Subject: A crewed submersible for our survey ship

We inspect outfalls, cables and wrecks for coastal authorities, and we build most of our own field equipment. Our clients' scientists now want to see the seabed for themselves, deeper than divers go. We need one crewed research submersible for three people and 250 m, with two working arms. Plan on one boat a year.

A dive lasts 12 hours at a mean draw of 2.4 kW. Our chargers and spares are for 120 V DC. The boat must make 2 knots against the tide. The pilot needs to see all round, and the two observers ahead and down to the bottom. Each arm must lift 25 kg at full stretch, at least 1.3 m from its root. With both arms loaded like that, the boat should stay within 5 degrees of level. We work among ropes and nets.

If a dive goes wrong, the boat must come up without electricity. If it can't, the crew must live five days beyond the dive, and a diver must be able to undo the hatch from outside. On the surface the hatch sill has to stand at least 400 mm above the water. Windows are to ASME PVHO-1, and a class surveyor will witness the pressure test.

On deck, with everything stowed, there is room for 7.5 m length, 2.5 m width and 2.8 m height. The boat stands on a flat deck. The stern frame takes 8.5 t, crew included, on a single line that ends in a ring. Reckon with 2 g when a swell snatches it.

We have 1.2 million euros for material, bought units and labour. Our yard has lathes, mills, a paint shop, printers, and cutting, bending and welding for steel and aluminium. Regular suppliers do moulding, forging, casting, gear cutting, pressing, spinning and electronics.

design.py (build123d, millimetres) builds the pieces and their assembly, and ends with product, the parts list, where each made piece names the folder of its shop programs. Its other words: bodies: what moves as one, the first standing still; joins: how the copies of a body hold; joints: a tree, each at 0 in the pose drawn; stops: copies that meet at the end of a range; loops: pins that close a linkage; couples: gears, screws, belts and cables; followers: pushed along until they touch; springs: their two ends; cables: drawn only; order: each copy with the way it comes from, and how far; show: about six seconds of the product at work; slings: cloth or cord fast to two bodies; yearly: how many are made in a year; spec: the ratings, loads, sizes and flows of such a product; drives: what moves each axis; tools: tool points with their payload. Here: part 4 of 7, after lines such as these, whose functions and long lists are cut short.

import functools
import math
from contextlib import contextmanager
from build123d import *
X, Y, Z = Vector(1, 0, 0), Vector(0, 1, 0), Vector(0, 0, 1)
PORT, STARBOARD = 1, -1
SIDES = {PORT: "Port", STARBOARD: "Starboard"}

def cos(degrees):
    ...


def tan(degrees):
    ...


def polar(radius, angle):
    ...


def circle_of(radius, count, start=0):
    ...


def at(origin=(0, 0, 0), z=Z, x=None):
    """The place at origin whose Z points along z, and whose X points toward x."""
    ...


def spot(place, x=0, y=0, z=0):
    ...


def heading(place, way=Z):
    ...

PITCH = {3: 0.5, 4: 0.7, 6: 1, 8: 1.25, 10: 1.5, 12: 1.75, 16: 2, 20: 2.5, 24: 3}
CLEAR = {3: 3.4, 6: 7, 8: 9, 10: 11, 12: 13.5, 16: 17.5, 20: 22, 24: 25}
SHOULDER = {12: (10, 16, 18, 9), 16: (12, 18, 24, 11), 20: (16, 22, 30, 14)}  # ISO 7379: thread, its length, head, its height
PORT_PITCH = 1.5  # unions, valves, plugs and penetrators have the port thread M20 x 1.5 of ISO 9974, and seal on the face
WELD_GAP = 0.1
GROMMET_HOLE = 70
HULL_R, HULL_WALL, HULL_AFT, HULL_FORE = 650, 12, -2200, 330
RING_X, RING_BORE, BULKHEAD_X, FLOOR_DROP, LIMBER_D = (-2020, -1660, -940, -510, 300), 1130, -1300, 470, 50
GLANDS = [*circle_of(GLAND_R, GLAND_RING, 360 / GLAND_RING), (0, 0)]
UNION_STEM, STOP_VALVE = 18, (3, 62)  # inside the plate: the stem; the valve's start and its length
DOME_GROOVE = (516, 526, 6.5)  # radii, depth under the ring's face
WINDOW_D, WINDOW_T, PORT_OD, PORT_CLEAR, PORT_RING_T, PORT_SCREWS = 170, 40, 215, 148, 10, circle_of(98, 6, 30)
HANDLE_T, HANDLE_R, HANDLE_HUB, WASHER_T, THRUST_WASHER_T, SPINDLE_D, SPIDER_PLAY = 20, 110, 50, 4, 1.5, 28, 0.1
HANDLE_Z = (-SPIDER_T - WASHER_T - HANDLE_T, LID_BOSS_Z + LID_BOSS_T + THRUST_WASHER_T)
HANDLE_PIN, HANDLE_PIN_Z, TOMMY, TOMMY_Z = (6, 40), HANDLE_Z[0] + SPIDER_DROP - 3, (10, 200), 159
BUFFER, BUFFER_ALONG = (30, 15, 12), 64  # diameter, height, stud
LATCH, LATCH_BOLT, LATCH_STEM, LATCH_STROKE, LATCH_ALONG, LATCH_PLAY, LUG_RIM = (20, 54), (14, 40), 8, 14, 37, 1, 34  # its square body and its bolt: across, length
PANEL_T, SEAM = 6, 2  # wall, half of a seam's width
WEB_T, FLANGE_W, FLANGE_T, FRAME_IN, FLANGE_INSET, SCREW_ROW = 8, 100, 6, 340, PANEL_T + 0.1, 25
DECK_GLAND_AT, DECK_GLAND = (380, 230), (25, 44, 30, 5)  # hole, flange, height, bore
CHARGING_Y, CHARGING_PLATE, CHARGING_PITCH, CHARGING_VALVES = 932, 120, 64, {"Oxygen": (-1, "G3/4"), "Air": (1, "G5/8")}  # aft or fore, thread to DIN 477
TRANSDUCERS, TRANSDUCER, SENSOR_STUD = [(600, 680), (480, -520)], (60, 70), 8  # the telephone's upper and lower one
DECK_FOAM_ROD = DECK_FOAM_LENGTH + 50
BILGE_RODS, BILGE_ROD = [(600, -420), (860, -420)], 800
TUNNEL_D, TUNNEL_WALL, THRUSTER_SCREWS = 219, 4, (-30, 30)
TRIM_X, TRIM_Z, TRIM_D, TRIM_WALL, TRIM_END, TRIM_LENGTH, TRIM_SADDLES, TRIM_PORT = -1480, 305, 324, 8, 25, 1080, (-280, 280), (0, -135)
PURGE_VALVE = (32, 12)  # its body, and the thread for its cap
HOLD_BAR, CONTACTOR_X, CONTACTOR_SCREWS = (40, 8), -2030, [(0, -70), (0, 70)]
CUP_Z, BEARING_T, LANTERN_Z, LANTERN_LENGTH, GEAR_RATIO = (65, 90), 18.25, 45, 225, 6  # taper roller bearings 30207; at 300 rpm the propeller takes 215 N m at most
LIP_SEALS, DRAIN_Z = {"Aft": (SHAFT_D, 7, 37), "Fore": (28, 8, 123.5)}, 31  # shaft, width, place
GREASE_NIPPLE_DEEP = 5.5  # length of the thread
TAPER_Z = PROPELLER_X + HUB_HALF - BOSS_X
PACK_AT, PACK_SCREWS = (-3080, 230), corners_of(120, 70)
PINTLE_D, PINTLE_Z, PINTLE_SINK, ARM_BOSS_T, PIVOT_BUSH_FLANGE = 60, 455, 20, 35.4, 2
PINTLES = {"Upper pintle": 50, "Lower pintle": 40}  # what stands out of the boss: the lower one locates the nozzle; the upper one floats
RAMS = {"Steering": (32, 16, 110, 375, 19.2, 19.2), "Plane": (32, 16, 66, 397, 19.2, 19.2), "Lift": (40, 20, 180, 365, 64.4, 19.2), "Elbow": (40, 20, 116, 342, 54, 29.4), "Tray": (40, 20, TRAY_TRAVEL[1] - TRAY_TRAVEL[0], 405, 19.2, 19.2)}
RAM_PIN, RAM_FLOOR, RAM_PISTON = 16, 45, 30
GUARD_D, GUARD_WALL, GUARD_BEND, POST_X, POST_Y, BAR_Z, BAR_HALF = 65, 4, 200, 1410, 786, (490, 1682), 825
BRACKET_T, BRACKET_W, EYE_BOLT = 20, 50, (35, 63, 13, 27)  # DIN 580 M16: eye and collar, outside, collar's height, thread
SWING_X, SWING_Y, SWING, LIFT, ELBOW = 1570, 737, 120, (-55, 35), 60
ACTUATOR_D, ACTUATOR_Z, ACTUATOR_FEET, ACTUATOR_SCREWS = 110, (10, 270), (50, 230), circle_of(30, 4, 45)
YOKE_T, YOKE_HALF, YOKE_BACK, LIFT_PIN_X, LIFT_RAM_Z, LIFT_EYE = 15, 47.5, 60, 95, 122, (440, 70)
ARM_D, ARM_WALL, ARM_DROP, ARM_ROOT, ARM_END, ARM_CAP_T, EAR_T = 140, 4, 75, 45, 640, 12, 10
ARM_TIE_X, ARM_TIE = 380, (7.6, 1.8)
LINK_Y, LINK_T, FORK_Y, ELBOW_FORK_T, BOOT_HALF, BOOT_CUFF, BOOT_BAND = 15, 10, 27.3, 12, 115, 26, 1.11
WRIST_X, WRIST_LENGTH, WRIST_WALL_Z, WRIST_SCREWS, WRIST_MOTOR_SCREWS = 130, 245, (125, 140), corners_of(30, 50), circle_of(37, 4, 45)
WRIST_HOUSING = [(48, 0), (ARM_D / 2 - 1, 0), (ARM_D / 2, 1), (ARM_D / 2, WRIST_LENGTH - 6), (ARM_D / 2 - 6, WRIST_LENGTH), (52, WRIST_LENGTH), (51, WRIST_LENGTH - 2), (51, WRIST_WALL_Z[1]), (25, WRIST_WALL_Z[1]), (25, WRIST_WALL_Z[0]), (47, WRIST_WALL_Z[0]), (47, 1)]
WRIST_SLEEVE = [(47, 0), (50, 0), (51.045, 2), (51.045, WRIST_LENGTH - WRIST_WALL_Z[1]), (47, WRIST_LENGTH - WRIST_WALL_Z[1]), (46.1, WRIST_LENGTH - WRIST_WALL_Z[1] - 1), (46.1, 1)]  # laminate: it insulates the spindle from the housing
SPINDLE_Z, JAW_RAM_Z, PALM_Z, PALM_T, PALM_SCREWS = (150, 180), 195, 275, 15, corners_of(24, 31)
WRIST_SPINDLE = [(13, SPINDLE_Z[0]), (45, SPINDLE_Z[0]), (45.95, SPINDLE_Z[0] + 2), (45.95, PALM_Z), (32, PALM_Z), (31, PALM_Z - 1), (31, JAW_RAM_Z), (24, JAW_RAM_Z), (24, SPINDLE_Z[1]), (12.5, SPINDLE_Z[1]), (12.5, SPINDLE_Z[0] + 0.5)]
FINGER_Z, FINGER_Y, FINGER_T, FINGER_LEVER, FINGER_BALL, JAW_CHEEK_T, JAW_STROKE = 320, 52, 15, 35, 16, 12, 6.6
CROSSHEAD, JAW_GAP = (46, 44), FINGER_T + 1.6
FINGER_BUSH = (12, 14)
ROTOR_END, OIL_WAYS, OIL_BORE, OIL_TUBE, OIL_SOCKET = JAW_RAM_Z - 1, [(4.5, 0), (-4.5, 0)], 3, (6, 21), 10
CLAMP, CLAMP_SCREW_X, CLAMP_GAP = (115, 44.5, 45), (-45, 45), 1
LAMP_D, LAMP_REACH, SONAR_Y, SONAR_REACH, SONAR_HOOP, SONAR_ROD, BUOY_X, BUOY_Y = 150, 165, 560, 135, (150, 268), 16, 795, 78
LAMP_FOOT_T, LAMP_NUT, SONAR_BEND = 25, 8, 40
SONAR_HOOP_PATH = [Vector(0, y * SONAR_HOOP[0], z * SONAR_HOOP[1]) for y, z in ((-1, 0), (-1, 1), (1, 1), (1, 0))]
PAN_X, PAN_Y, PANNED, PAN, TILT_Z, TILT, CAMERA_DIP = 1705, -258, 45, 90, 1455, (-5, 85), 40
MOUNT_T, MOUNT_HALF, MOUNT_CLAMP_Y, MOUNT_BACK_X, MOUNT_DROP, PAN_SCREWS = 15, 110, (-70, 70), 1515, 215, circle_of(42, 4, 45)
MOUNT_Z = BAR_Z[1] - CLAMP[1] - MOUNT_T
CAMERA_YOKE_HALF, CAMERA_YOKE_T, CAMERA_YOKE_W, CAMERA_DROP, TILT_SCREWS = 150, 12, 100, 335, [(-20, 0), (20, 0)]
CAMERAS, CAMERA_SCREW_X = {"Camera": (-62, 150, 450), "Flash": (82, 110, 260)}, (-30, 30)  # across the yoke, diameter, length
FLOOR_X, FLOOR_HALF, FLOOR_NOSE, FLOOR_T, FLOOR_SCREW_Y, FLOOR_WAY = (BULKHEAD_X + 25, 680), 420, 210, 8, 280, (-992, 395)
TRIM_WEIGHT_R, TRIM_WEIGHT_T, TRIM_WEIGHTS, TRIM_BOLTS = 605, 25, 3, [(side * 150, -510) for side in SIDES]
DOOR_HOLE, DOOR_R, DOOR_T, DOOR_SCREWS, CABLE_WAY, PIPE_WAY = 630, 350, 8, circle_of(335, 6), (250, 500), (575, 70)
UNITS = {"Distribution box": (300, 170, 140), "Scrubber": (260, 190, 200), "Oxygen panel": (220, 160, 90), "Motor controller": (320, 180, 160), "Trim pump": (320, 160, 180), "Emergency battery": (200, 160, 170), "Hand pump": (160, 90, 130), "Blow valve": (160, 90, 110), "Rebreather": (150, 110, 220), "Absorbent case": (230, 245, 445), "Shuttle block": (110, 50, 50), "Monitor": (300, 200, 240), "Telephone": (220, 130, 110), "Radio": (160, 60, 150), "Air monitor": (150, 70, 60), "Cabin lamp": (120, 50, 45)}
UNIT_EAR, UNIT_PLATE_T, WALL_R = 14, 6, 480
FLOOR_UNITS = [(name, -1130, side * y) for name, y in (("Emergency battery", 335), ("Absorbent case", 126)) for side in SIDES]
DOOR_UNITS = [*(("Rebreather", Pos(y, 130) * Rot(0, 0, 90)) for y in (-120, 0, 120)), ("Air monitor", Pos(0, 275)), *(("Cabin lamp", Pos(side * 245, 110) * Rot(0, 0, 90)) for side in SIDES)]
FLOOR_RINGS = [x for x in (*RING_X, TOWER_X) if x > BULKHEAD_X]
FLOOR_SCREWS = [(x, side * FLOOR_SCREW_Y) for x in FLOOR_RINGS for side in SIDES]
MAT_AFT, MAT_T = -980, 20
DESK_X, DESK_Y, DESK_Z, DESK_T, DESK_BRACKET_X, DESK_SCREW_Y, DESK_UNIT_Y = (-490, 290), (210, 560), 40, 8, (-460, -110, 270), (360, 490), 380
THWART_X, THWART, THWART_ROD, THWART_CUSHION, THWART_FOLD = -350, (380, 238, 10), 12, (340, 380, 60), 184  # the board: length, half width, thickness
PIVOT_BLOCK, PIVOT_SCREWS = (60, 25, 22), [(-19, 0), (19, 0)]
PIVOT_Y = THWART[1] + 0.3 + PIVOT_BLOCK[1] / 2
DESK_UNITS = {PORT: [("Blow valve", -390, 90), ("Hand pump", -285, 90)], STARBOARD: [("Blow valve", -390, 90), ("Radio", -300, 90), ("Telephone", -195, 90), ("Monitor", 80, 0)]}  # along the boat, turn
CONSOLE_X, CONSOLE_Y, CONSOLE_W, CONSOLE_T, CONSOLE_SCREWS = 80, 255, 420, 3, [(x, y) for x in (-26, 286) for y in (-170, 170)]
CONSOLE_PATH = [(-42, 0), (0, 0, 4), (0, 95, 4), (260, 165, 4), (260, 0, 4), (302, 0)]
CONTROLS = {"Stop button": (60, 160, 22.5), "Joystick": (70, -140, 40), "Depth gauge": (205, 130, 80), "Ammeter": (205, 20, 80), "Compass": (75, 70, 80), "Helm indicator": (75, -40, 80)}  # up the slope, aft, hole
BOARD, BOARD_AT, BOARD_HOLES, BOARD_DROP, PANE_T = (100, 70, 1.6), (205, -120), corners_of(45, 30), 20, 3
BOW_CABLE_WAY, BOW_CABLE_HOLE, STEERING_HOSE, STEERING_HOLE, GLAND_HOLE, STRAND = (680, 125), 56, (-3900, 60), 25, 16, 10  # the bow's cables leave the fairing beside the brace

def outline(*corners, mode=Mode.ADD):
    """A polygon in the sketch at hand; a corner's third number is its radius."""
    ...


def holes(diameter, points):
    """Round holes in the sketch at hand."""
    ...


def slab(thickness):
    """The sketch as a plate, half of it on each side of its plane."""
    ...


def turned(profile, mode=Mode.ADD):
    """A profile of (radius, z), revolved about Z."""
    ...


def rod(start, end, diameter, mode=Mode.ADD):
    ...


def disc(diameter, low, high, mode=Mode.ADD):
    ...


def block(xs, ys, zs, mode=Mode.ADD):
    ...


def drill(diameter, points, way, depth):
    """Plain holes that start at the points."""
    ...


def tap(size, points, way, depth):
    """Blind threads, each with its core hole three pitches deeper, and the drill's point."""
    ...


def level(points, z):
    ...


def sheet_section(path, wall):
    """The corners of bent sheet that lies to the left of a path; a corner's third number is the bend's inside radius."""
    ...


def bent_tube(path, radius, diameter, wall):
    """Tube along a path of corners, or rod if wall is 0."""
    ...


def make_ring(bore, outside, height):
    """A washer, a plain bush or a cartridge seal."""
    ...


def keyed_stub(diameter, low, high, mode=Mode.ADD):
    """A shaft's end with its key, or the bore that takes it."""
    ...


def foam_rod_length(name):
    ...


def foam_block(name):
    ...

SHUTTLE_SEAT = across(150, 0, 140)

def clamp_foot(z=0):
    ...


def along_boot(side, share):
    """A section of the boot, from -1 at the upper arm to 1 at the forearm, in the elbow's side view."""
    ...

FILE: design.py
def make_boot(side):
    """Each cuff has two beads, with the band between them."""
    cuff, bead = 1 + BOOT_CUFF / BOOT_HALF, make_ring(ARM_D + 4, ARM_D + 14, 4)
    folds = [(-cuff, ARM_D / 2), (-1, ARM_D / 2), *((k / 7, 84 - 6 * (k % 2)) for k in range(-6, 7)), (1, ARM_D / 2), (cuff, ARM_D / 2)]
    with BuildPart() as part:
        for wall, mode in ((4, Mode.ADD), (0, Mode.SUBTRACT)):
            add(Solid.make_loft([Wire.make_circle(radius + wall, Plane(along_boot(side, share))) for share, radius in folds], ruled=True), mode=mode)
        for band in (along_boot(side, way * BOOT_BAND) for way in (-1, 1)):
            add([band * Pos(0, 0, z) * bead for z in (-10, 6)])
    return part.part


def make_boot_band():
    with BuildPart() as part:
        disc(ARM_D + 10, -6, 6)
        block((-12, 12), (ARM_D / 2, ARM_D / 2 + 14), (-6, 6))
        disc(ARM_D + 8, -6, 6, Mode.SUBTRACT)
    return part.part


def make_cable_tie():
    width, thickness = ARM_TIE
    with BuildPart() as part:
        disc(ARM_D + 2 * thickness, -width / 2, width / 2)
        block((-5, 5), (ARM_D / 2, ARM_D / 2 + 8), (-6, 6))
        disc(ARM_D, -6, 6, Mode.SUBTRACT)
    return part.part


def make_wrist_housing():
    with BuildPart() as part:
        turned(WRIST_HOUSING)
        tap(8, [(y, x, 0) for x, y in WRIST_SCREWS], Z, 16)
        drill(CLEAR[8], level(WRIST_MOTOR_SCREWS, WRIST_WALL_Z[0]), Z, WRIST_WALL_Z[1] - WRIST_WALL_Z[0])
    return part.part


def make_wrist_sleeve():
    with BuildPart() as part:
        turned(WRIST_SLEEVE)
    return part.part


def make_wrist_motor():
    face = WRIST_WALL_Z[0]
    with BuildPart() as part:
        turned([(0, 20), (40, 20), (40, face - 20), (46, face - 20), (46, face), (24.95, face), (24.95, face + 10), (12.6, face + 10), (12.6, face - 30), (25.1, face - 30), (25.1, 40), (0, 40)])
        drill(8, level(WRIST_MOTOR_SCREWS, face), -Z, 14)
        drill(OIL_BORE, level(OIL_WAYS, 20), Z, 20)
    return part.part


def make_wrist_rotor():
    with BuildPart() as part:
        disc(50, 40.2, WRIST_WALL_Z[0] - 30.2)
        turned([(0, 60), (12.5, 60), (12.5, SPINDLE_Z[0] - 14), (17, SPINDLE_Z[0] - 14), (17, SPINDLE_Z[0]), (0, SPINDLE_Z[0])])
        keyed_stub(25, SPINDLE_Z[0], SPINDLE_Z[1] - 0.5)
        disc(20, SPINDLE_Z[0], ROTOR_END)
        drill(OIL_TUBE[0], level(OIL_WAYS, ROTOR_END), -Z, OIL_SOCKET)
        drill(OIL_BORE, level(OIL_WAYS, ROTOR_END), -Z, ROTOR_END)
    return part.part


def make_wrist_spindle():
    with BuildPart() as part:
        turned(WRIST_SPINDLE)
        keyed_stub(25, *SPINDLE_Z, Mode.SUBTRACT)
        tap(6, [(y, x, PALM_Z) for x, y in PALM_SCREWS], -Z, 13)
    return part.part


def make_jaw_cylinder():
    with BuildPart() as part:
        disc(61.9, JAW_RAM_Z, PALM_Z)
        disc(50, JAW_RAM_Z + 25 - JAW_STROKE, JAW_RAM_Z + 50 + JAW_STROKE, Mode.SUBTRACT)
        disc(14.1, JAW_RAM_Z + 30, PALM_Z, Mode.SUBTRACT)
        drill(OIL_TUBE[0], level(OIL_WAYS, JAW_RAM_Z), Z, OIL_SOCKET)
        drill(OIL_BORE, level(OIL_WAYS[:1], JAW_RAM_Z), Z, 25)
        to_rod_side = [(*OIL_WAYS[1], 5), (*OIL_WAYS[1], 14), (-28, 0, 14), (-28, 0, 60), (-15, 0, 60), (-15, 0, 50)]
        for start, end in zip(to_rod_side, to_rod_side[1:]):
            past = (Vector(end) - Vector(start)).normalized()
            rod(Vector(start) + Z * JAW_RAM_Z - past, Vector(end) + Z * JAW_RAM_Z + past, OIL_BORE - 0.5 * abs(past.Z), Mode.SUBTRACT)
    return part.part


def make_jaw_rod():
    with BuildPart() as part:
        disc(49.9, JAW_RAM_Z + 25, JAW_RAM_Z + 50)
        disc(14, JAW_RAM_Z + 30, FINGER_Z - CROSSHEAD[0] / 2)
        disc(10, JAW_RAM_Z + 30, FINGER_Z - CROSSHEAD[0] / 2 + 10)
    return part.part


def make_palm():
    with BuildPart() as part:
        with BuildSketch():
            Circle(56)
            holes(15, [(0, 0)])
            holes(CLEAR[6], [(y, x) for x, y in PALM_SCREWS])
        extrude(amount=PALM_T)
    return part.part


def make_jaw_cheek():
    foot = PALM_Z + PALM_T + WELD_GAP - FINGER_Z
    with BuildPart() as part:
        with BuildSketch():
            outline((foot, -50), (-8, -FINGER_Y - 17, 14), (17, -FINGER_Y - 17, 14), (17, FINGER_Y + 17, 14), (-8, FINGER_Y + 17, 14), (foot, 50))
            holes(12, [(0, side * FINGER_Y) for side in SIDES])
        slab(JAW_CHEEK_T)
    return part.part


def make_jaw_crosshead():
    slot = FINGER_BALL / 2 + 0.1
    with BuildPart() as part:
        with BuildSketch():
            RectangleRounded(*CROSSHEAD, 3)
            for side in SIDES:
                outline((-slot, side * 8), (slot, side * 8), (slot, side * 30), (-slot, side * 30), mode=Mode.SUBTRACT)
        slab(FINGER_T - 1)
        tap(10, [(-CROSSHEAD[0] / 2, 0, 0)], X, 12)
    return part.part


def make_finger():
    """Half open, with its lever square to the wrist."""
    with BuildPart() as part:
        with BuildSketch():
            outline((-16, 17, 15), (-16, -6, 20), (-6.5, -30), (-6.5, -FINGER_LEVER), (6.5, -FINGER_LEVER), (6.5, -30), (12, -15, 6), (60, -12, 20), (100, -33.2, 2), (160, -21.5, 1), (160, -13, 4), (85, 12, 60), (20, 17, 20))
            with Locations((0, -FINGER_LEVER)):
                Circle(FINGER_BALL / 2)
            holes(FINGER_BUSH[1], [(0, 0)])
        slab(FINGER_T)
    return part.part


def make_lamp():
    r = LAMP_D / 2
    with BuildPart() as part:
        with Locations(at((0, LAMP_REACH, 0), X)):
            with BuildPart(mode=Mode.PRIVATE) as body:
                turned([(0, -125), (10, -125), (16, -85), (40, -78), (62, -50), (r - 6, -10), (r - 6, 25), (r, 25), (r, 50), (r - 20, 55), (r - 20, 44), (0, 44)])
            add(body.part)
        rod((0, CLAMP[1] + 3, 0), (0, LAMP_REACH - r, 0), 16)
        rod((0, LAMP_REACH - r - 10, 0), (0, LAMP_REACH - r + 20, 0), 30)
        rod((38, LAMP_REACH, -r - 22), (38, LAMP_REACH, r + 22), 12)
        rod((30, LAMP_REACH, 0), (60, LAMP_REACH, 0), 2 * r - 40, Mode.SUBTRACT)
    return part.part


def make_lamp_foot():
    with BuildPart() as part:
        block((-CLAMP[0] / 2, CLAMP[0] / 2), (CLAMP[1], CLAMP[1] + LAMP_FOOT_T), (-CLAMP[2] / 2, CLAMP[2] / 2))
        drill(12, [(x, CLAMP[1], 0) for x in CLAMP_SCREW_X], Y, LAMP_FOOT_T)
        drill(16, [(0, CLAMP[1], 0)], Y, LAMP_FOOT_T)
    return part.part


def make_sonar():
    with BuildPart() as part:
        for low, high, diameter in ((-150, 55, 130), (55, 120, 80), (120, 170, 60), (170, 262, 40)):
            rod((low, SONAR_REACH, 0), (high, SONAR_REACH, 0), diameter)
        block((-25, 25), (CLAMP[1] + 20, SONAR_REACH), (-20, 20))
        clamp_foot()
    return part.part


def make_sonar_hoop():
    with BuildPart() as part:
        bent_tube(SONAR_HOOP_PATH, SONAR_BEND, SONAR_ROD, 0)
    return part.part


def make_rescue_buoy():
    y = BUOY_Y
    with BuildPart() as part:
        block((-362, -102), (y - 55, y + 55), (-80, 80))
        block((-112, -102), (y - 55, y + 102), (-95, 95))
        for way in (-1, 1):
            block((-352, -112), (y - 63, y - 55), (way * 70, way * 92))
            rod((-102, y, way * 75), (-20, y, way * 75), 12)
        rod((-102, y + 45, 0), (158, y + 45, 0), 110)
        rod((-395, y, 0), (-362, y, 0), 50)
        block((-25, 25), (CLAMP[1] + 20, y + 45), (-20, 20))
        clamp_foot()
    return part.part


def make_camera_mount():
    with BuildPart() as part:
        with BuildSketch():
            outline((POST_X - PAN_X - 65, -MOUNT_HALF, 20), (MOUNT_HALF, -MOUNT_HALF, 100), (MOUNT_HALF, MOUNT_HALF, 100), (POST_X - PAN_X - 65, MOUNT_HALF, 20))
            holes(12, [(POST_X - PAN_X + x, y) for x in CLAMP_SCREW_X for y in MOUNT_CLAMP_Y])
            holes(CLEAR[8], PAN_SCREWS)
            holes(36, [(0, 0)])
        extrude(amount=MOUNT_T)
    return part.part


def make_mount_shield():
    with BuildPart() as part:
        with BuildSketch():
            outline((-MOUNT_HALF, -WELD_GAP), (MOUNT_HALF, -WELD_GAP), (MOUNT_HALF, -MOUNT_DROP, 10), (-MOUNT_HALF, -MOUNT_DROP, 10))
        extrude(amount=CAMERA_YOKE_T)
    return part.part


def make_mount_gusset():
    with BuildPart() as part:
        with BuildSketch():
            outline((-WELD_GAP, -WELD_GAP), (-150, -WELD_GAP), (-150, -15), (-20, -130), (-WELD_GAP, -130))
        slab(CAMERA_YOKE_T)
    return part.part


def make_pan_flange():
    with BuildPart() as part:
        turned([(16, 0), (55, 0), (55, -20), (30, -20), (30, -50), (40, -50), (40, -70), (16, -70)])
        drill(8, level(PAN_SCREWS, 0), -Z, 14)
    return part.part


def make_pan_tilt_body():
    tilt = TILT_Z - MOUNT_Z
    with BuildPart() as part:
        block((-80, 80), (-110, 110), (-20.2, tilt - 45))
        for side in SIDES:
            block((-45, 45), (side * 110, side * (CAMERA_YOKE_HALF - 16.2)), (-30, tilt - 40))
        disc(70, tilt - 85, tilt - 45)
        turned([(0, -20), (30.1, -20), (30.1, -49.8), (40.1, -49.8), (40.1, -70.2), (0, -70.2)], Mode.SUBTRACT)
        rod((0, -200, tilt), (0, 200, tilt), 30.1, Mode.SUBTRACT)
    return part.part


def make_tilt_shaft():
    half = CAMERA_YOKE_HALF - 0.05
    with BuildPart() as part:
        turned([(0, -half), (32, -half), (32, 16 - half), (15, 16 - half), (15, half - 16), (32, half - 16), (32, half), (0, half)])
        for way in (-1, 1):
            drill(8, level(TILT_SCREWS, way * half), Z * -way, 15)
    return part.part


def make_camera_arm():
    half = CAMERA_YOKE_W / 2
    with BuildPart() as part:
        with BuildSketch():
            low = WELD_GAP / cos(CAMERA_DIP) - CAMERA_DROP
            outline((-half, half, half - 1), (-half, low + half * tan(CAMERA_DIP)), (half, low - half * tan(CAMERA_DIP)), (half, half, half - 1))
            holes(CLEAR[8], TILT_SCREWS)
        slab(CAMERA_YOKE_T)
    return part.part


def make_camera_bar():
    with BuildPart() as part:
        with BuildSketch():
            RectangleRounded(CAMERA_YOKE_W / cos(CAMERA_DIP) + 10, 2 * (CAMERA_YOKE_HALF + CAMERA_YOKE_T + 5), 4)
            holes(CLEAR[8], [(x, y) for y, _, _ in CAMERAS.values() for x in CAMERA_SCREW_X])
        extrude(amount=-CAMERA_YOKE_T)
    return part.part


def make_camera(name):
    """It hangs under z = 0 and looks along X."""
    _, diameter, length = CAMERAS[name]
    r, half = diameter / 2, length / 2
    with BuildPart() as part:
        with BuildPart(mode=Mode.PRIVATE) as body:
            turned([(0, -half - 60), (10, -half - 60), (16, -half), (r - 8, -half), (r, 8 - half), (r, half - 4), (r - 4, half), (r - 18, half), (r - 22, half - 10), (0, half - 10)])
            for z in (-45, 0, 45):
                disc(diameter + 6, z - 7, z + 7)
        add(at((0, 0, -r - 25), X) * body.part)
        block((-45, 45), (-20, 20), (-35, 0))
        drill(8, [(x, 0, 0) for x in CAMERA_SCREW_X], -Z, 16)
    return part.part


def ears(name):
    return [(way * (UNITS[name][0] / 2 + UNIT_EAR), 0) for way in (-1, 1)]


def wall_place(face, angle):
    """Where a unit stands on the bulkhead's fore or aft face, in the bulkhead's frame."""
    return at((*polar(WALL_R, angle), face * HULL_WALL / 2), Z * face, (*polar(1, angle + 90), 0))


def make_unit(name):
    width, height, depth = UNITS[name]
    with BuildPart() as part:
        with BuildSketch():
            RectangleRounded(width + 4 * UNIT_EAR, height * 0.6, 8)
            holes(CLEAR[8], ears(name))
        extrude(amount=UNIT_PLATE_T)
        if name in ("Scrubber", "Trim pump"):
            rod((-width / 2, 0, depth - height / 2), (width / 2 - 50, 0, depth - height / 2), height)
            rod((0, 0, depth - height / 2), (width / 2, 0, depth - height / 2), height * 0.6)
            block((-width / 3, width / 4), (-30, 30), (0, depth / 2))
        else:
            with BuildSketch():
                RectangleRounded(width, height, 10)
            extrude(amount=depth)
        if name == "Oxygen panel":
            drill_points = level([(-60, 0), (10, 0), (70, 0)], depth)
            for point, diameter in zip(drill_points, (63, 50, 30)):
                rod(point, Vector(point) + Z * 25, diameter)
        if name == "Monitor":
            block((25 - width / 2, width / 2 - 25), (height / 2 - 4, height / 2), (40, depth - 20), Mode.SUBTRACT)
        if name in ("Telephone", "Radio"):
            for x in (-50, 0, 50):
                rod((x, 0, depth), (x, 0, depth + 15), 20)
        if name == "Blow valve":
            disc(14, depth, depth + 30)
            disc(70, depth + 30, depth + 42)
        if name == "Hand pump":
            rod((50, 0, depth - 10), (-60, 0, depth + 200), 18)
    return part.part


def floor_plan(aft):
    """The floor's outline from x = aft: it is notched for the rings, and tapers into the bow's cone."""
    half = [(aft, FLOOR_HALF, 20), (HULL_FORE, FLOOR_HALF, 20), (FLOOR_X[1], FLOOR_NOSE, 20)]
    outline(*((x, -y, r) for x, y, r in half), *half[::-1])
    with Locations(*[(x, side * FLOOR_HALF) for x in FLOOR_RINGS for side in SIDES]):
        RectangleRounded(HULL_WALL + 12, 2 * (FLOOR_HALF - FLOOR_SCREW_Y - 28), 5, mode=Mode.SUBTRACT)


def make_floor():
    with BuildPart() as part:
        with BuildSketch():
            floor_plan(FLOOR_X[0])
            holes(CLEAR[8], FLOOR_SCREWS)
            holes(GLAND_HOLE, [FLOOR_WAY])
            holes(8, [(x + u, y + v) for name, x, y in FLOOR_UNITS for u, v in ears(name)])
        extrude(amount=-FLOOR_T)
    return part.part


def make_floor_mat():
    with BuildPart() as part:
        with BuildSketch():
            floor_plan(MAT_AFT)
            holes(20, FLOOR_SCREWS)
        extrude(amount=MAT_T)
    return part.part


def make_seat():
    """About its rod. Its fore part is narrower, and lies between the desks."""
    (length, wide, thickness), narrow = THWART, DESK_Y[0] - 10
    half = [(THWART_ROD / 2 + WELD_GAP, wide), (210, wide, 10), (210, narrow, 10), (length, narrow, 60)]
    with BuildPart() as part:
        with BuildSketch():
            outline(*((x, -y, *r) for x, y, *r in half), *half[::-1])
        extrude(amount=-thickness)
    return part.part


def make_seat_rod():
    half = THWART[1] + PIVOT_BLOCK[1]
    with BuildPart() as part:
        disc(THWART_ROD, -half, half)
    return part.part


def make_seat_cushion():
    with BuildPart() as part:
        with BuildSketch():
            RectangleRounded(*THWART_CUSHION[:2], 60)
        extrude(amount=THWART_CUSHION[2])
        fillet(part.edges().group_by(Axis.Z)[-1], 20)
    return part.part


def make_pivot_block():
    length, width, height = PIVOT_BLOCK
    with BuildPart() as part:
        block((-length / 2, length / 2), (-width / 2, width / 2), (0, height))
        drill(THWART_ROD + 0.3, [(0, -width / 2, THWART[2])], Y, width)
        drill(CLEAR[8], level(PIVOT_SCREWS, 0), Z, height)
    return part.part


def make_desk_bracket():
    top, nose = DESK_Z - DESK_T, DESK_SCREW_Y[0] - 20
    with BuildPart() as part:
        with BuildSketch():
            outline((nose, top), (nose, top - 30, 10), (HULL_R, top - 90), (HULL_R, top))
            Circle(HULL_R - HULL_WALL - WELD_GAP, mode=Mode.INTERSECT)
        slab(HULL_WALL)
        tap(8, [(y, top, 0) for y in DESK_SCREW_Y], -Y, 15)
    return part.part


def desk_places(side):
    return [(name, Pos(x, side * DESK_UNIT_Y) * Rot(0, 0, turn)) for name, x, turn in DESK_UNITS[side]]


def desk_screws(side):
    return [(x, side * y) for x in DESK_BRACKET_X for y in DESK_SCREW_Y]


CONSOLE_FEET = [(CONSOLE_X + x, CONSOLE_Y + y) for y, x in CONSOLE_SCREWS]


def make_desk(side):
    with BuildPart() as part:
        with BuildSketch():
            with Locations((sum(DESK_X) / 2, side * sum(DESK_Y) / 2)):
                RectangleRounded(DESK_X[1] - DESK_X[0], DESK_Y[1] - DESK_Y[0], 10)
            holes(CLEAR[8], desk_screws(side))
            holes(8, [tuple(spot(place, *ear))[:2] for name, place in desk_places(side) for ear in ears(name)] + CONSOLE_FEET * (side == PORT))
            holes(8, [(THWART_X + x, side * PIVOT_Y) for x, _ in PIVOT_SCREWS])
        extrude(amount=-DESK_T)
    return part.part


def make_trim_weight():
    """13 kg."""
    with BuildPart() as part:
        with BuildSketch():
            Circle(TRIM_WEIGHT_R)
            outline((-340, -FLOOR_DROP - 5), (340, -FLOOR_DROP - 5), (340, -HULL_R), (-340, -HULL_R), mode=Mode.INTERSECT)
            holes(CLEAR[12], TRIM_BOLTS)
        extrude(amount=TRIM_WEIGHT_T)
    return part.part


def make_bulkhead_door():
    with BuildPart() as part:
        with BuildSketch():
            Circle(DOOR_R)
            holes(CLEAR[8], DOOR_SCREWS)
            holes(8, [tuple(spot(place, *ear))[:2] for name, place in DOOR_UNITS for ear in ears(name)])
            with Locations((0, -60)), GridLocations(0, 24, 1, 5):
                SlotOverall(200, 10, mode=Mode.SUBTRACT)
        extrude(amount=DOOR_T)
    return part.part


def console_face():
    """The sloping top: X up the slope, Z out of it."""
    low, high = (Vector(*corner[:2]) for corner in CONSOLE_PATH[2:4])
    return at(low, Z.cross(high - low), high - low) * Pos(0, 0, CONSOLE_T)


def board_place():
    return console_face() * Pos(*BOARD_AT, 0) * Rot(0, 0, -90)


def make_console():
    face = console_face()
    with BuildPart() as part:
        with BuildSketch():
            outline(*sheet_section(CONSOLE_PATH, CONSOLE_T))
        slab(CONSOLE_W)
        drill(CLEAR[8], [(x, 0, y) for x, y in CONSOLE_SCREWS], Y, CONSOLE_T)
        for x, y, diameter in CONTROLS.values():
            drill(diameter, [spot(face, x, y)], -heading(face), CONSOLE_T)
        drill(CLEAR[3], [spot(board_place(), x, y) for x, y in BOARD_HOLES], -heading(face), CONSOLE_T)
        drill(56, [board_place().position], -heading(face), CONSOLE_T)
    return part.part


def make_control(name):
    """It goes into its hole from above, and its own clamp ring holds it."""
    hole = CONTROLS[name][2] - 0.2
    tops = {"Stop button": [(15, 0), (15, 12), (8, 12), (8, 20), (20, 20), (20, 28), (12, 34), (0, 35)], "Joystick": [(30, 0), (30, 6), (10, 35), (6, 35), (6, 70), (15, 80), (15, 120), (0, 125)]}
    with BuildPart() as part:
        turned([(0, -48), (hole / 2, -48), (hole / 2, 0), *tops.get(name, [(46, 0), (46, 8), (40, 10), (40, 6), (0, 6)])])
    return part.part


def make_alarm_board():
    with BuildPart() as part:
        with BuildSketch():
            Rectangle(*BOARD[:2])
            holes(3.2, BOARD_HOLES)
        extrude(amount=BOARD[2])
    return part.part


def make_alarm_pane():
    with BuildPart() as part:
        with BuildSketch():
            RectangleRounded(BOARD[0] + 6, BOARD[1] + 6, 4)
            holes(CLEAR[3], BOARD_HOLES)
        extrude(amount=PANE_T)
    return part.part


# Materials, finishes and bought units
S355, STAINLESS, ALLOY, SHEET_ALLOY = "structural steel S355", "stainless steel 316", "aluminium 6061-T6", "aluminium 5052-H32"
HARD_STAINLESS = "stainless steel 420"
YELLOW, BLACK, CREAM, GREY = "#e2a408 paint", "#232428 paint", "#dcd9c0 paint", "#55585c paint"
SKIN, BRIGHT, WHITE, ARM_PAINT = "#e2a408 plastic", "stainless steel", "#e6e0d0 paint", "#38383e paint"


def made(material, finish, **more):
    return {"material": material, "finish": finish, **more}


def bought(what, material, finish, grams, *threads, **more):
    return {"bought": what, "material": material, "finish": finish, "grams": grams, **({"threads": list(threads)} if threads else {}), **more}


def stainless(standard):
    return {"bought": standard, "material": STAINLESS, "finish": BRIGHT}


def o_ring(bore, cord):
    return {"bought": f"ORING {bore}x{cord}", "material": "rubber NBR"}


def grooved_pin(diameter, length, where="at one end"):
    return bought(f"grooved pin {diameter} x {length:g}, grooved {where}, stainless", STAINLESS, BRIGHT, round(0.0062 * diameter**2 * length))


def grommet(plate):
    return bought(f"split rubber grommet for a {GROMMET_HOLE} mm hole in {plate} mm plate", "rubber CR", "black rubber", 25)


def lip_seal(name):
    return bought("rotary shaft seal {} x 72 x {}, DIN 3760 A, with a stainless spring".format(*LIP_SEALS[name]), "rubber NBR", "black rubber", 45)


def charging_valve(gas):
    return bought(f"{gas.lower()} charging valve {CHARGING_VALVES[gas][1]}, DIN 477, with check valve and sealing cap, 200 bar, M8 stud", STAINLESS, BRIGHT, 280, thread(True, 8, (0, 0, 0), -Z, SENSOR_STUD))


def thread(male, size, start, way, length, pitch=None):
    return {"male": male, "d": size, "pitch": pitch or PITCH[size], "from": list(Vector(start)), "to": list(Vector(start) + Vector(way) * length)}


def port_thread(male, start, way, length):
    return thread(male, 20, start, way, length, PORT_PITCH)


def shoulder_screw(diameter, length):
    size, run = SHOULDER[diameter][:2]
    return bought(f"shoulder screw {diameter} x {length}, M{size}, ISO 7379, stainless", STAINLESS, BRIGHT, round(0.0063 * diameter**2 * (length + 2.2 * diameter)), thread(True, size, (0, 0, -length), -Z, run))


THRUSTER = "oil-filled tunnel thruster, 120 V DC motor, 750 W, 1500 rpm, 315 N, with tachometer, suppressor and compensator"
HATCH_LATCH = f"weld-on spring latch {LATCH[0]} x {LATCH[1]}, bolt {LATCH_BOLT[0]}, stroke {LATCH_STROKE}, 14 to 35 N, with a rest position, stainless"
RELEASE = "hydraulic cylinder 40/25 x 50, front flange, stainless, with shuttle and check valves, 160 bar"


DOOR_BAND = "half of a two-piece V-band clamp 570, 40 degrees, with M10 T-bolts"


BEARING = "taper roller bearing 30207, 35 x 72 x 18.25"
REDUCER = f"planetary reducer {GEAR_RATIO}:1, 400 N m, flange 250, with a keyed clamp hub for the motor"
MAIN_MOTOR = "DC motor 120 V, 7.5 kW, 1800 rpm, 72 A, foot and flange, with tachometer"


def ram(name, finish, grams):
    bore, rod_d, stroke = RAMS[name][:3]
    return bought(f"hydraulic cylinder {bore}/{rod_d} x {stroke}, stainless, bronze-bushed eyes for {RAM_PIN} mm pins, with check valves{' and position transducer' * (name in ('Steering', 'Plane'))}, {160 if name == 'Tray' else 80} bar", STAINLESS, finish, grams)


TUBE_CLAMP = "shell of a heavy tube clamp 65, DIN 3015-2"
SWING_ACTUATOR = f"helical hydraulic rotary actuator, 600 N m at 80 bar, {SWING} degrees between its internal stops, foot mounted, with bearings and check valves"
WRIST_MOTOR = "subsea hydraulic rotator, 50 cc motor, 60 N m at 80 bar, with a two-way rotary union for 160 bar through its shaft"
JAW_CYLINDER = "short-stroke hydraulic cylinder 50/14 x 13, stainless, 160 bar"


def foot_threads(*heights):
    return [thread(False, 12, (x, CLAMP[1], z), Y, 24) for z in heights or [0] for x in CLAMP_SCREW_X]


PAN_TILT = "oil-filled pan and tilt unit, two 24 V 30 W motors with worm gears and potentiometers, 40 and 60 N m"
CAMERA_THREADS = [thread(False, 8, (x, 0, 0), -Z, 16) for x in CAMERA_SCREW_X]


PIECES = {
    "Hull barrel": made(S355, YELLOW),
    "Hull insert": made(S355, YELLOW),
    "Hull ring": made(S355, CREAM),
    "Tower ring": made(S355, CREAM),
    "Bulkhead": made(S355, CREAM),
    "Hull cone": made(S355, YELLOW),
    "Head ring": made(S355, YELLOW),
    "Knuckle ring": made(S355, YELLOW),
    "Aft head": made(S355, YELLOW),
    "Dome seat": made(S355, YELLOW),
    "Dome": bought("cast acrylic dome window, 910 inside, 70 thick, flanged, PVHO-1, 40 bar", "acrylic", "clear", 122000),
    "Dome O-ring": o_ring(2 * DOME_GROOVE[0], 7),
    "Dome cushion": made("rubber CR", "black rubber"),
    "Centring strip": bought("closed-cell sponge rubber strip 30 x 4, cut to length", "rubber CR", "black rubber", 80),
    "Dome spacer": made(S355, YELLOW),
    "Dome gasket": made("rubber CR", "black rubber"),
    "Dome retainer": made(S355, YELLOW),
    "Dome screw": stainless("ISO4762 M8x60"),
    "Tower barrel": made(S355, YELLOW),
    "Tower shoulder": made(S355, YELLOW),
    "Port seat": made(S355, YELLOW),
    "Port window": made("acrylic", "clear"),
    "Window cushion": made("rubber CR", "black rubber"),
    "Retainer gasket": made("rubber CR", "black rubber"),
    "Penetrator plate": made(STAINLESS, BRIGHT, threads=[port_thread(False, point, -Z, WINDOW_T) for point in level(GLANDS, 0)]),
    "Port O-ring": o_ring(169, 4),
    "Port retainer": made(S355, YELLOW),
    "Port screw": stainless("ISO7380 M6x20"),
    "Penetrator": bought("subsea bulkhead connector M20 x 1.5 with O-ring and keyed plug, 600 V, 120 A, 300 bar", STAINLESS, "black rubber", 260, port_thread(True, (0, 0, 0), -Z, WINDOW_T + 5)),
    "Hull union": bought("bulkhead union M20 x 1.5 with O-ring, for tube of 6 to 12, 300 bar", STAINLESS, BRIGHT, 240, port_thread(True, (0, 0, 0), -Z, WINDOW_T + UNION_STEM)),
    "Stop valve": bought("ball valve M20 x 1.5 with O-ring, for tube of 6 to 12, 300 bar, cleaned for oxygen", STAINLESS, BRIGHT, 230, port_thread(False, (0, 0, 0), Z, UNION_STEM - STOP_VALVE[0])),
    "Hatch ring": made(S355, YELLOW),
    "Hatch O-ring": o_ring(528, 6),
    "Lid ring": made(S355, YELLOW),
    "Lid dish": made(S355, YELLOW),
    "Lid boss": made(STAINLESS, YELLOW),
    "Stop post": made(S355, CREAM),
    "Baulk post": made(S355, CREAM),
    "Relief valve": bought("one-way bulkhead relief valve M20 x 1.5 with O-ring, opens at 0.05 bar, holds 40 bar from outside", STAINLESS, BRIGHT, 190, port_thread(True, (0, 0, 0), -Z, WINDOW_T + UNION_STEM)),
    "Hatch spindle": made("phosphor bronze", "bronze", threads=[thread(True, 24, (0, 0, -63), Z, 35), thread(True, 24, (0, 0, HANDLE_Z[1] + 5), Z, TOMMY_Z + 5 - HANDLE_Z[1])]),
    "Spindle O-ring": o_ring(23, 3),
    "Tommy bar": grooved_pin(*TOMMY, "in the middle"),
    "Lock nut M24": stainless("ISO7040 M24"),
    "Spider key": bought("parallel key DIN 6885 A 8 x 7 x 22", STAINLESS, BRIGHT, 9),
    "Thrust washer": bought("thrust washer 28 x 48 x 1.5, PTFE on a bronze back", "phosphor bronze", "bronze", 15),
    "Hatch spider": made(S355, CREAM),
    "Washer M24": stainless("ISO7089 M24"),
    "Hatch handle": made(STAINLESS, YELLOW, threads=[thread(False, 24, (0, 0, 0), Z, HANDLE_T)]),
    "Handle pin": grooved_pin(*HANDLE_PIN, "in the middle"),
    "Hinge lug": made(S355, YELLOW),
    "Hinge arm": made(S355, YELLOW),
    "Hinge plate": made(S355, YELLOW),
    "Hinge rod": made(STAINLESS, BRIGHT),
    "Large washer": bought("large washer ISO7093 M12, 37 x 3", STAINLESS, YELLOW, 22),
    "Bolt M12x25": stainless("ISO4017 M12x25"),
    "Hatch spring": bought("double torsion spring, 12 wire, 2 x 16 coils of 56, 2.4 N m a degree, on an arbor", "stainless spring steel 301", BLACK, 5900),
    "Hatch buffer": bought("rubber buffer 30 x 15, stainless M8 stud", "rubber CR", "black rubber", 25, thread(True, 8, (0, 0, 0), -Z, BUFFER[2])),
    "Latch body": bought(HATCH_LATCH, STAINLESS, BRIGHT, 120),
    "Latch bolt": bought(HATCH_LATCH, STAINLESS, BRIGHT, 85),
    "Aerial base": bought("VHF stub aerial, M8 stud", STAINLESS, GREY, 110, thread(True, 8, (0, 0, 0), -Z, 12)),
    "Frame web": made(S355, YELLOW),
    "Fore frame web": made(S355, YELLOW),
    "Frame flange": made(S355, YELLOW),
    "Chin tab": made(S355, YELLOW),
    "Tail tab": made(S355, YELLOW),
    "Deck rib": made(S355, YELLOW),
    "Frame grommet": grommet(WEB_T),
    "Port upper bow panel": made("ASA", SKIN),
    "Starboard upper bow panel": made("ASA", SKIN),
    "Port lower bow panel": made("ASA", SKIN),
    "Starboard lower bow panel": made("ASA", SKIN),
    "Chin panel": made("ASA", SKIN),
    "Port upper tail panel": made("ASA", SKIN),
    "Starboard upper tail panel": made("ASA", SKIN),
    "Port lower tail panel": made("ASA", SKIN),
    "Starboard lower tail panel": made("ASA", SKIN),
    "Port fore hood": made("ASA", SKIN),
    "Starboard fore hood": made("ASA", SKIN),
    "Port aft hood": made("ASA", SKIN),
    "Starboard aft hood": made("ASA", SKIN),
    "Side panel": made("ASA", SKIN),
    "Access side panel": made("ASA", SKIN),
    "Access frame": made("ASA", SKIN),
    "Seam strap": made("ASA", SKIN),
    "Seam tab": made("ASA", SKIN),
    "Deck gland": bought(f"rubber cable sleeve for a {DECK_GLAND[0]} mm hole in {PANEL_T} mm plate", "rubber CR", "black rubber", 30),

    "Access cover": made("ASA", SKIN),
    "Pod skirt": made("ASA", SKIN),
    "Panel screw": stainless("ISO7380 M6x16"),
    "Cover screw": stainless("ISO7380 M6x20"),
    "Anode": bought("zinc disc anode, 64 x 25", "zinc", "zinc", 470),
    "Oxygen bottle": bought("oxygen bottle, 50 l, 150 bar, with twin-port valve and flow limiter", "alloy steel 42CrMo4", "#2c7a4b paint", 62000),
    "Air bottle": bought("air bottle, 50 l, 150 bar, with twin-port valve", "alloy steel 42CrMo4", GREY, 62000),
    "Bottle collar": bought("rubber-lined bottle clamp 229 with two feet", STAINLESS, BRIGHT, 900),
    "Charging plate": made(S355, YELLOW),
    "Oxygen charging valve": charging_valve("Oxygen"),
    "Air charging valve": charging_valve("Air"),
    "Ballast tank shell": made(SHEET_ALLOY, GREY),
    "Ballast tank end": made(SHEET_ALLOY, GREY),
    "Tank boss": made(ALLOY, GREY),
    "Anode pad": made(SHEET_ALLOY, GREY),
    "Tank spacer": made("acetal (POM)", "white plastic"),
    "Tank bolt": stainless("ISO4017 M12x90"),
    "Lock nut M12": stainless("ISO7040 M12"),
    "Vent valve": bought("subsea solenoid vent valve 24 V 10 W, spring closed, with a blow port, M20 x 1.5", STAINLESS, BRIGHT, 900, port_thread(True, (0, 0, 0), -Z, 18)),
    "Vent seal": bought("bonded seal M20, 20.7 x 28 x 1.5, nitrile, 400 bar", STAINLESS, BRIGHT, 3),
    "Vent elbow": bought("bulkhead elbow M20 x 1.5, 13 bore", STAINLESS, BRIGHT, 200, port_thread(False, (0, 0, 0), Z, 15)),
    "Deck foam block": bought("closed-cell pressure foam block, sawn to outline, 59 l, 250 kg/m3, for 300 m", "PVC", "#c9b98a plastic", 14750),
    "Deck foam rod": stainless(f"ROD M12x{DECK_FOAM_ROD}"),
    "Bilge foam block": bought("closed-cell pressure foam block, sawn to outline, 41 l, 250 kg/m3, for 300 m", "PVC", "#c9b98a plastic", 10200),
    "Bilge foam rod": stainless(f"ROD M12x{BILGE_ROD}"),
    "Transducer": bought("underwater telephone transducer, 8.8 and 27 kHz, M8 stud", STAINLESS, "black rubber", 450, thread(True, 8, (0, 0, 0), -Z, SENSOR_STUD)),
    "Lift tunnel": made(S355, YELLOW),
    "Tunnel grille": made(S355, YELLOW),
    "Tunnel flange": made(S355, YELLOW),
    "Duct flange": made(SHEET_ALLOY, YELLOW),
    "Inner duct wall": made(SHEET_ALLOY, YELLOW),
    "Outer duct wall": made(SHEET_ALLOY, YELLOW),
    "Duct cheek": made(SHEET_ALLOY, YELLOW),
    "Tunnel bracket": made(S355, YELLOW),
    "Thruster motor": bought(THRUSTER, ALLOY, BLACK, 3600, *(thread(False, 8, (TUNNEL_D / 2 - TUNNEL_WALL, 0, z), -X, 16) for z in THRUSTER_SCREWS)),
    "Thruster propeller": bought(THRUSTER, STAINLESS, GREY, 2000),
    "Screw M8x16": stainless("ISO4762 M8x16"),
    "Trim tank barrel": made(S355, YELLOW),
    "Trim tank end": made(S355, YELLOW, threads=[port_thread(False, (*TRIM_PORT, TRIM_END / 2), -Z, TRIM_END)]),
    "Drain plug": bought("screw plug M20 x 1.5 with O-ring", STAINLESS, BRIGHT, 110, port_thread(True, (0, 0, 0), -Z, 20)),
    "Trim tank saddle": made(S355, YELLOW),
    "Weight fork": made(S355, YELLOW),
    "Drop weight": made(S355, GREY),
    "Weight lug": made(S355, GREY),
    "Release cylinder": bought(RELEASE, STAINLESS, BRIGHT, 1700),
    "Release rod": bought(RELEASE, STAINLESS, "chrome", 500),
    "Screw M10x25": stainless("ISO4762 M10x25"),
    "Lifting lug": made(S355, YELLOW),
    "Lifting saddle": made(S355, YELLOW),
    "Lifting beam": made(S355, BLACK),
    "Lifting hook": bought("forged lifting hook with latch, 8 t, bolt-on foot for two M24", "alloy steel 42CrMo4", BLACK, 16500),
    "Hook bolt": stainless("ISO4017 M24x90"),
    "Lock nut M16": stainless("ISO7040 M16"),
    "Pod barrel": made(S355, YELLOW),
    "Pod ring": made(S355, YELLOW),
    "Eared pod ring": made(S355, YELLOW),
    "Keel pod ring": made(S355, YELLOW),
    "Pod flange": made(S355, YELLOW),
    "Grooved pod flange": made(S355, YELLOW),
    "Pod head": made(S355, YELLOW),
    "Aft pod head": made(S355, YELLOW),
    "Door lug": made(S355, YELLOW),
    "Door grip": made(S355, YELLOW),
    "Pod O-ring": o_ring(518, 6),
    "Door band": bought(DOOR_BAND, STAINLESS, "#3a3020 paint", 1700),
    "Aft door band": bought(DOOR_BAND, STAINLESS, YELLOW, 1700),
    "Pod boss": made(S355, YELLOW, threads=[port_thread(False, (0, 0, 0), -Z, WINDOW_T)]),
    "Purge valve": bought("key-operated screw-down valve M20 x 1.5 with O-ring, 300 bar", STAINLESS, BRIGHT, 140, port_thread(False, (0, 0, 0), Z, UNION_STEM - STOP_VALVE[0]), port_thread(True, (0, 0, PURGE_VALVE[0]), Z, PURGE_VALVE[1])),
    "Sealing cap": bought("sealing cap M20 x 1.5 with O-ring, 300 bar", STAINLESS, BRIGHT, 60, port_thread(False, (0, 0, 0), Z, PURGE_VALVE[1] + 1)),
    "Pod leg": made(S355, YELLOW),
    "Leg bolt": stainless("ISO4017 M16x45"),
    "Skid bar": made(S355, YELLOW),
    "Skid": made("oak", YELLOW),
    "Skid screw": stainless("ISO10642 M8x30"),
    "Pod rail": made(S355, GREY),
    "Pod lug": made(S355, GREY),
    "Battery tray": made(STAINLESS, BRIGHT),
    "Tray end": made(STAINLESS, BRIGHT),
    "Tray lug": made(STAINLESS, BRIGHT),
    "Tray shoe": made("acetal (POM)", "white plastic"),
    "Shoe post": made(STAINLESS, BRIGHT),
    "Shoe washer": bought("large washer ISO7093 M8, 24 x 2", STAINLESS, BRIGHT, 6),
    "Tray cylinder": ram("Tray", BRIGHT, 3000),
    "Tray rod": ram("Tray", "chrome", 1200),
    "Battery": bought("sealed lead-acid battery 12 V 145 Ah with catalyst caps", "PP", "#30343a plastic", 44000),
    "Battery grid": made("rubber CR", "black rubber"),
    "Hold-down strip": made("rubber CR", "black rubber"),
    "Hold-down bar": made(STAINLESS, BRIGHT),
    "Tie rod": stainless("ROD M8x315"),
    "Tie nut": stainless("ISO7040 M8"),
    "Contactor": bought("hermetically sealed two-pole contactors for 120 V 150 A and 24 V 60 A, 24 V coils, with sealed fuses of 100 A and 40 A, leak probe and hydrogen sensor", "PBT-GF30 V0", "black plastic", 2600, *(thread(False, 8, point, Z, 16) for point in level(CONTACTOR_SCREWS, 0))),
    "Shaft boss": made(S355, YELLOW),
    "Thrust housing": made(STAINLESS, BRIGHT),
    "Housing O-ring": o_ring(93, 4),
    "Shaft seal": bought("cartridge face seal 40 x 80 x 45, carbon on ceramic, 40 bar", STAINLESS, BRIGHT, 950),
    "Aft lip seal": lip_seal("Aft"),
    "Fore lip seal": lip_seal("Fore"),
    "Drain nipple": bought("hose nipple M10 for 8 mm hose", STAINLESS, BRIGHT, 14, thread(True, 10, (0, 0, 0), -Z, 10)),
    "Grease nipple": bought("grease nipple M6, DIN 71412 A, straight", "zinc steel", "zinc steel", 3.1, thread(True, 6, (0, 0, -GREASE_NIPPLE_DEEP), Z, GREASE_NIPPLE_DEEP)),
    "Bearing cup": bought(BEARING, "bearing steel 100Cr6", "ground steel", 106),
    "Bearing cone": bought(BEARING, "bearing steel 100Cr6", "ground steel", 214),
    "Shaft nut": bought("self-locking slotted nut KM7, M35 x 1.5", "steel C45", "blackened steel", 75, thread(False, 35, (0, 0, 0), Z, 11, 1.5)),
    "Thrust shaft": made(STAINLESS, BRIGHT, threads=[thread(True, 35, (0, 0, 108), Z, 14.5, 1.5)]),
    "Shaft tube": made(STAINLESS, BRIGHT),
    "Tail shaft": made(STAINLESS, BRIGHT, threads=[thread(True, 24, (0, 0, TAPER_Z - 145), Z, 39)]),
    "Coupling key": bought("parallel key DIN 6885 A 8 x 7 x 40", "steel C45", "ground steel", 17),
    "Propeller key": bought("parallel key DIN 6885 A 10 x 8 x 60", STAINLESS, BRIGHT, 36),
    "Lantern": made(ALLOY, GREY),
    "Screw M12x80": stainless("ISO4762 M12x80"),
    "Screw M10x40": stainless("ISO4762 M10x40"),
    "Coupling": bought("jaw coupling 38/45, 325 N m, with clamp hubs bored 28 with keyways", "cast iron", "blackened steel", 2700),
    "Reducer case": bought(REDUCER, "cast iron", GREY, 24000),
    "Reducer output": bought(REDUCER, "alloy steel 42CrMo4", "ground steel", 7500),
    "Reducer input": bought(REDUCER, "alloy steel 42CrMo4", "ground steel", 2500),
    "Main motor": bought(MAIN_MOTOR, "cast iron", "#2f4f7f paint", 62000, *(thread(False, 10, point, Z, 24) for point in level(circle_of(114, 6, 30), 0))),
    "Main armature": bought(MAIN_MOTOR, "electrical steel M400-50A", "copper", 28000),
    "Motor cradle": made(S355, GREY),
    "Propeller hub": made(STAINLESS, WHITE),
    "Propeller blade": made(STAINLESS, WHITE),
    "Stern tube": made(S355, YELLOW),
    "Stern housing": made(S355, YELLOW),
    "Stern bearing": bought("water-lubricated fluted bearing 40 x 55 x 160, brass shell", "brass", "brass", 950),
    "Set screw": stainless("ISO4026 M8x25"),
    "Upper fin": made(S355, YELLOW),
    "Lower fin": made(S355, YELLOW),
    "Tail shelf": made(S355, YELLOW),
    "Side tunnel": made(S355, YELLOW),
    "Power pack": bought("submersible hydraulic power pack, 120 V 750 W, 80 bar, 4 l/min, with tank and compensator", ALLOY, BLACK, 26000, *(thread(False, 8, point, Z, 18) for point in level(PACK_SCREWS, 0))),
    "Valve pack": bought("oil-filled valve pack, 14 solenoid valves 24 V 12 W, open to tank at rest", ALLOY, BLACK, 21000, *(thread(False, 8, point, Z, 18) for point in level(PACK_SCREWS, 0)), *(thread(False, 8, spot(SHUTTLE_SEAT, *ear), -X, 18) for ear in ears("Shuttle block"))),
    "Shuttle block": bought("manifold block with two shuttle valves and two twin pilot-operated check valves, 160 bar", STAINLESS, BRIGHT, 2000),
    "Screw M8x25": stainless("ISO4762 M8x25"),
    "Nozzle": made(S355, YELLOW),
    "Nozzle vane": made(S355, YELLOW),
    "Pintle boss": made(S355, YELLOW),
    "Arm doubler": made(S355, YELLOW),
    "Arm boss": made(S355, YELLOW),
    "Pivot bush": made("phosphor bronze", "bronze"),
    "Upper pintle": shoulder_screw(20, PINTLES["Upper pintle"] + PINTLE_SINK),
    "Lower pintle": shoulder_screw(20, PINTLES["Lower pintle"] + PINTLE_SINK),
    "Nozzle tiller": made(S355, YELLOW),
    "Plane tiller": made(STAINLESS, BRIGHT),
    "Ram lug": made(S355, YELLOW),
    "Plane ram lug": made(S355, YELLOW),
    "Ram pin": shoulder_screw(16, 40),
    "Steering cylinder": ram("Steering", YELLOW, 2100),
    "Steering rod": ram("Steering", "chrome", 750),
    "Plane cylinder": ram("Plane", YELLOW, 2200),
    "Plane rod": ram("Plane", "chrome", 780),
    "Plane stock": made(STAINLESS, BRIGHT),
    "Stock block": made("acetal (POM)", "white plastic"),
    "Screw M10x100": stainless("ISO4762 M10x100"),
    "Washer M10": stainless("ISO7089 M10"),
    "Plane sleeve": made(S355, YELLOW),
    "Dive plane": made(S355, YELLOW),
    "Fore foam block": foam_block("Fore"),
    "Aft foam block": foam_block("Aft"),
    "Side foam block": foam_block("Side"),
    "Side foam rod": stainless(f"ROD M12x{foam_rod_length('Side')}"),
    "Fore foam rod": stainless(f"ROD M12x{foam_rod_length('Fore')}"),
    "Aft foam rod": stainless(f"ROD M12x{foam_rod_length('Aft')}"),
    "Plane pin": shoulder_screw(12, 50),
    "Cross bar": made(S355, BLACK),
    "Post": made(S355, BLACK),
    "Fore rail": made(S355, BLACK),
    "Pod guard": made(S355, BLACK),
    "Port keel tube": made(S355, BLACK),
    "Starboard keel tube": made(S355, BLACK),
    "Brace": made(S355, BLACK),
    "Port knee": made(S355, BLACK),
    "Starboard knee": made(S355, BLACK),
    "Port boom": made(S355, BLACK),
    "Starboard boom": made(S355, BLACK),
    "Port spur": made(S355, BLACK),
    "Starboard spur": made(S355, BLACK),
    "Side rail": made(S355, BLACK),
    "Top stay": made(S355, BLACK),
    "Low stay": made(S355, BLACK),
    "Side guard": made(S355, BLACK),
    "Hoop half": made(S355, BLACK),
    "Guard plug": bought("domed tube plug 65 x 4, vented", "TPE", "#232428 plastic", 35),
    "Stay plug": bought("domed tube plug 55 x 4, vented", "TPE", "#232428 plastic", 25),
    "Spur bush": made(S355, BLACK),
    "Stay bush": made(S355, BLACK),
    "Guard foot": made(S355, BLACK),
    "Rail flange": made(S355, BLACK),
    "Rail bracket": made(S355, BLACK),
    "Rail boss": made(S355, BLACK),
    "Eye boss": made(S355, YELLOW),
    "Eye bolt": bought("eye bolt DIN580 M16, 700 kg, stainless", STAINLESS, YELLOW, 280, thread(True, 16, (0, 0, 0), -Z, EYE_BOLT[3])),
    "Gusset": made(S355, BLACK),
    "Tag eye": made(S355, BLACK),
    "Brace stub": made(S355, YELLOW),
    "Apex stub": made(S355, YELLOW),
    "Stay lug": made(S355, BLACK),
    "Towing eye": made(S355, BLACK),
    "Bolt M10x35": stainless("ISO4017 M10x35"),
    "Lock nut M10": stainless("ISO7040 M10"),
    "Bolt M12x35": stainless("ISO4017 M12x35"),
    "Bolt M12x80": stainless("ISO4017 M12x80"),
    "Clamp half": bought(TUBE_CLAMP, ALLOY, "#6c7076 paint", 270),
    "Clamp screw": stainless("ISO4762 M12x110"),
    "Swing actuator": bought(SWING_ACTUATOR, ALLOY, BLACK, 8500, *foot_threads(*ACTUATOR_FEET)),
    "Swing shaft": bought(SWING_ACTUATOR, STAINLESS, BLACK, 5500, *(thread(False, 10, point, way, 17) for z, way in zip(ACTUATOR_Z, (Z, -Z)) for point in level(ACTUATOR_SCREWS, z))),
    "Screw M10x30": stainless("ISO4762 M10x30"),
    "Yoke plate": made(STAINLESS, BLACK),
    "Yoke cheek": made(STAINLESS, BLACK),
    "Arm tube": made(STAINLESS, ARM_PAINT),
    "Arm cap": made(STAINLESS, ARM_PAINT),
    "Forearm cap": made(STAINLESS, ARM_PAINT),
    "Arm ear": made(STAINLESS, ARM_PAINT),
    "Lift lug": made(STAINLESS, ARM_PAINT),
    "Grommet": grommet(ARM_CAP_T),
    "Elbow fork": made(STAINLESS, ARM_PAINT),
    "Elbow link": made(STAINLESS, ARM_PAINT),
    "Lift pin": shoulder_screw(20, 120),
    "Elbow pin": shoulder_screw(20, 80),
    "Finger pin": shoulder_screw(12, 40),
    "Yoke dowel": grooved_pin(RAM_PIN, 2 * YOKE_HALF),
    "Tube dowel": grooved_pin(RAM_PIN, ARM_D),
    "Crank dowel": grooved_pin(RAM_PIN, 2 * (LINK_Y + LINK_T)),
    "Lift cylinder": ram("Lift", BRIGHT, 2900),
    "Lift rod": ram("Lift", "chrome", 1100),
    "Elbow cylinder": ram("Elbow", BRIGHT, 2800),
    "Elbow rod": ram("Elbow", "chrome", 1050),
    "Port boot": bought("rubber bellows 140 x 280, bent as the elbow stands", "rubber CR", "black rubber", 800),
    "Starboard boot": bought("rubber bellows 140 x 280, bent as the elbow stands", "rubber CR", "black rubber", 800),
    "Boot band": bought("worm-drive hose clip 150 x 12", STAINLESS, BRIGHT, 55, flexible=True),
    "Cable tie": bought("cable tie 540 x 7.6, weatherproof", "PA6", "black plastic", 7, flexible=True),
    "Wrist housing": made(ALLOY, ARM_PAINT),
    "Wrist sleeve": made("phenolic laminate", "#6b4226 plastic"),
    "Wrist motor": bought(WRIST_MOTOR, STAINLESS, BLACK, 2300, *(thread(False, 8, point, -Z, 14) for point in level(WRIST_MOTOR_SCREWS, WRIST_WALL_Z[0]))),
    "Wrist rotor": bought(WRIST_MOTOR, STAINLESS, BRIGHT, 900, thread(True, 20, (0, 0, SPINDLE_Z[1]), Z, ROTOR_END - SPINDLE_Z[1])),
    "Wrist spindle": made(STAINLESS, BRIGHT),
    "Washer M20": stainless("ISO7089 M20"),
    "Spindle nut": stainless("ISO4035 M20"),
    "Oil tube": bought("hydraulic transfer tube 6 x 21 with two O-rings, 210 bar", STAINLESS, BRIGHT, 4),
    "Jaw cylinder": bought(JAW_CYLINDER, STAINLESS, BRIGHT, 1100),
    "Jaw rod": bought(JAW_CYLINDER, STAINLESS, "chrome", 420, thread(True, 10, (0, 0, FINGER_Z - CROSSHEAD[0] / 2), Z, 10)),
    "Palm": made(STAINLESS, BRIGHT),
    "Screw M6x25": stainless("ISO4762 M6x25"),
    "Jaw cheek": made(STAINLESS, BRIGHT),
    "Jaw crosshead": made(HARD_STAINLESS, BRIGHT),
    "Finger": made(HARD_STAINLESS, BRIGHT),
    "Finger bush": bought("plain bush 12 x 14 x 15, PTFE on a bronze back", "phosphor bronze", "bronze", 5),
    "Lamp clamp half": bought(TUBE_CLAMP, ALLOY, YELLOW, 270),
    "Lamp": bought("underwater halogen lamp 120 V 1000 W, 150 across, M16 stud", ALLOY, YELLOW, 3000, thread(True, 16, (0, CLAMP[1] + 3, 0), Y, 32), inside="chrome"),
    "Lamp foot": made(ALLOY, YELLOW, threads=[thread(False, size, (x, CLAMP[1], 0), Y, LAMP_FOOT_T) for size, x in zip((16, 12, 12), (0, *CLAMP_SCREW_X))]),
    "Lamp nut": stainless("ISO4035 M16"),
    "Sonar": bought("scanning sonar head 24 V 20 W, on a foot", ALLOY, BLACK, 6500, *foot_threads()),
    "Sonar hoop": made(S355, BLACK),
    "Rescue buoy": bought("rescue buoy with line reel and hydraulic cutter, on a foot", ALLOY, YELLOW, 11000, *foot_threads()),
    "Camera mount": made(SHEET_ALLOY, CREAM),
    "Mount shield": made(SHEET_ALLOY, CREAM),
    "Mount gusset": made(SHEET_ALLOY, CREAM),
    "Pan flange": bought(PAN_TILT, STAINLESS, GREY, 1500, *(thread(False, 8, point, -Z, 14) for point in level(PAN_SCREWS, 0))),
    "Pan tilt body": bought(PAN_TILT, ALLOY, "#3c3a3c paint", 11000),
    "Tilt shaft": bought(PAN_TILT, STAINLESS, BRIGHT, 2200, *(thread(False, 8, point, Z * -way, 15) for way in (-1, 1) for point in level(TILT_SCREWS, way * CAMERA_YOKE_HALF))),
    "Camera arm": made(SHEET_ALLOY, CREAM),
    "Camera bar": made(SHEET_ALLOY, CREAM),
    "Camera": bought("underwater video camera 24 V 12 W, 150 x 450", ALLOY, "#6a6468 paint", 8500, *CAMERA_THREADS),
    "Flash": bought("underwater flash 24 V 150 J, 110 x 260", ALLOY, "#6a6468 paint", 3200, *CAMERA_THREADS),
    "Floor": made(SHEET_ALLOY, CREAM),
    "Floor mat": made("foam", "#30343a plastic"),
    "Desk bracket": made(S355, CREAM),
    "Port desk": made(SHEET_ALLOY, CREAM),
    "Starboard desk": made(SHEET_ALLOY, CREAM),
    "Screw M8x20": stainless("ISO4762 M8x20"),
    "Trim weight": made(S355, GREY),
    "Bolt M12x90": stainless("ISO4017 M12x90"),
    "Bulkhead door": made(SHEET_ALLOY, CREAM),
    "Distribution box": bought("distribution box with main switch, breakers, relays, lamp and thruster controllers, charging socket, hydrogen monitor and ground fault detector, 120 V 200 A and 24 V 60 A", ALLOY, GREY, 12000),
    "Scrubber": bought("carbon dioxide scrubber with 24 V 8 W fan and soda lime canister", STAINLESS, BRIGHT, 8000),
    "Oxygen panel": bought("oxygen panel with gauge, regulator, flowmeter, manual bypass and monitor", "brass", "#2c7a4b paint", 4000),
    "Motor controller": bought("four-quadrant DC motor controller, 120 V, 150 A, limited to 100 A", ALLOY, GREY, 9000),
    "Trim pump": bought("seawater trim pump, 120 V 500 W, 40 bar, with valves", STAINLESS, BRIGHT, 18000),
    "Emergency battery": bought("sealed emergency battery 24 V 26 Ah with fuse", "PP", "#30343a plastic", 17000),
    "Hand pump": bought("hydraulic hand pump with tank, relief valve and three-way selector, 110 bar", STAINLESS, "#b02820 paint", 5000),
    "Blow valve": bought("hand blow valve with gauge and check valve, 150 bar", "brass", GREY, 2500),
    "Rebreather": bought("emergency rebreather in its case", "ABS", "#d8641c plastic", 3000),
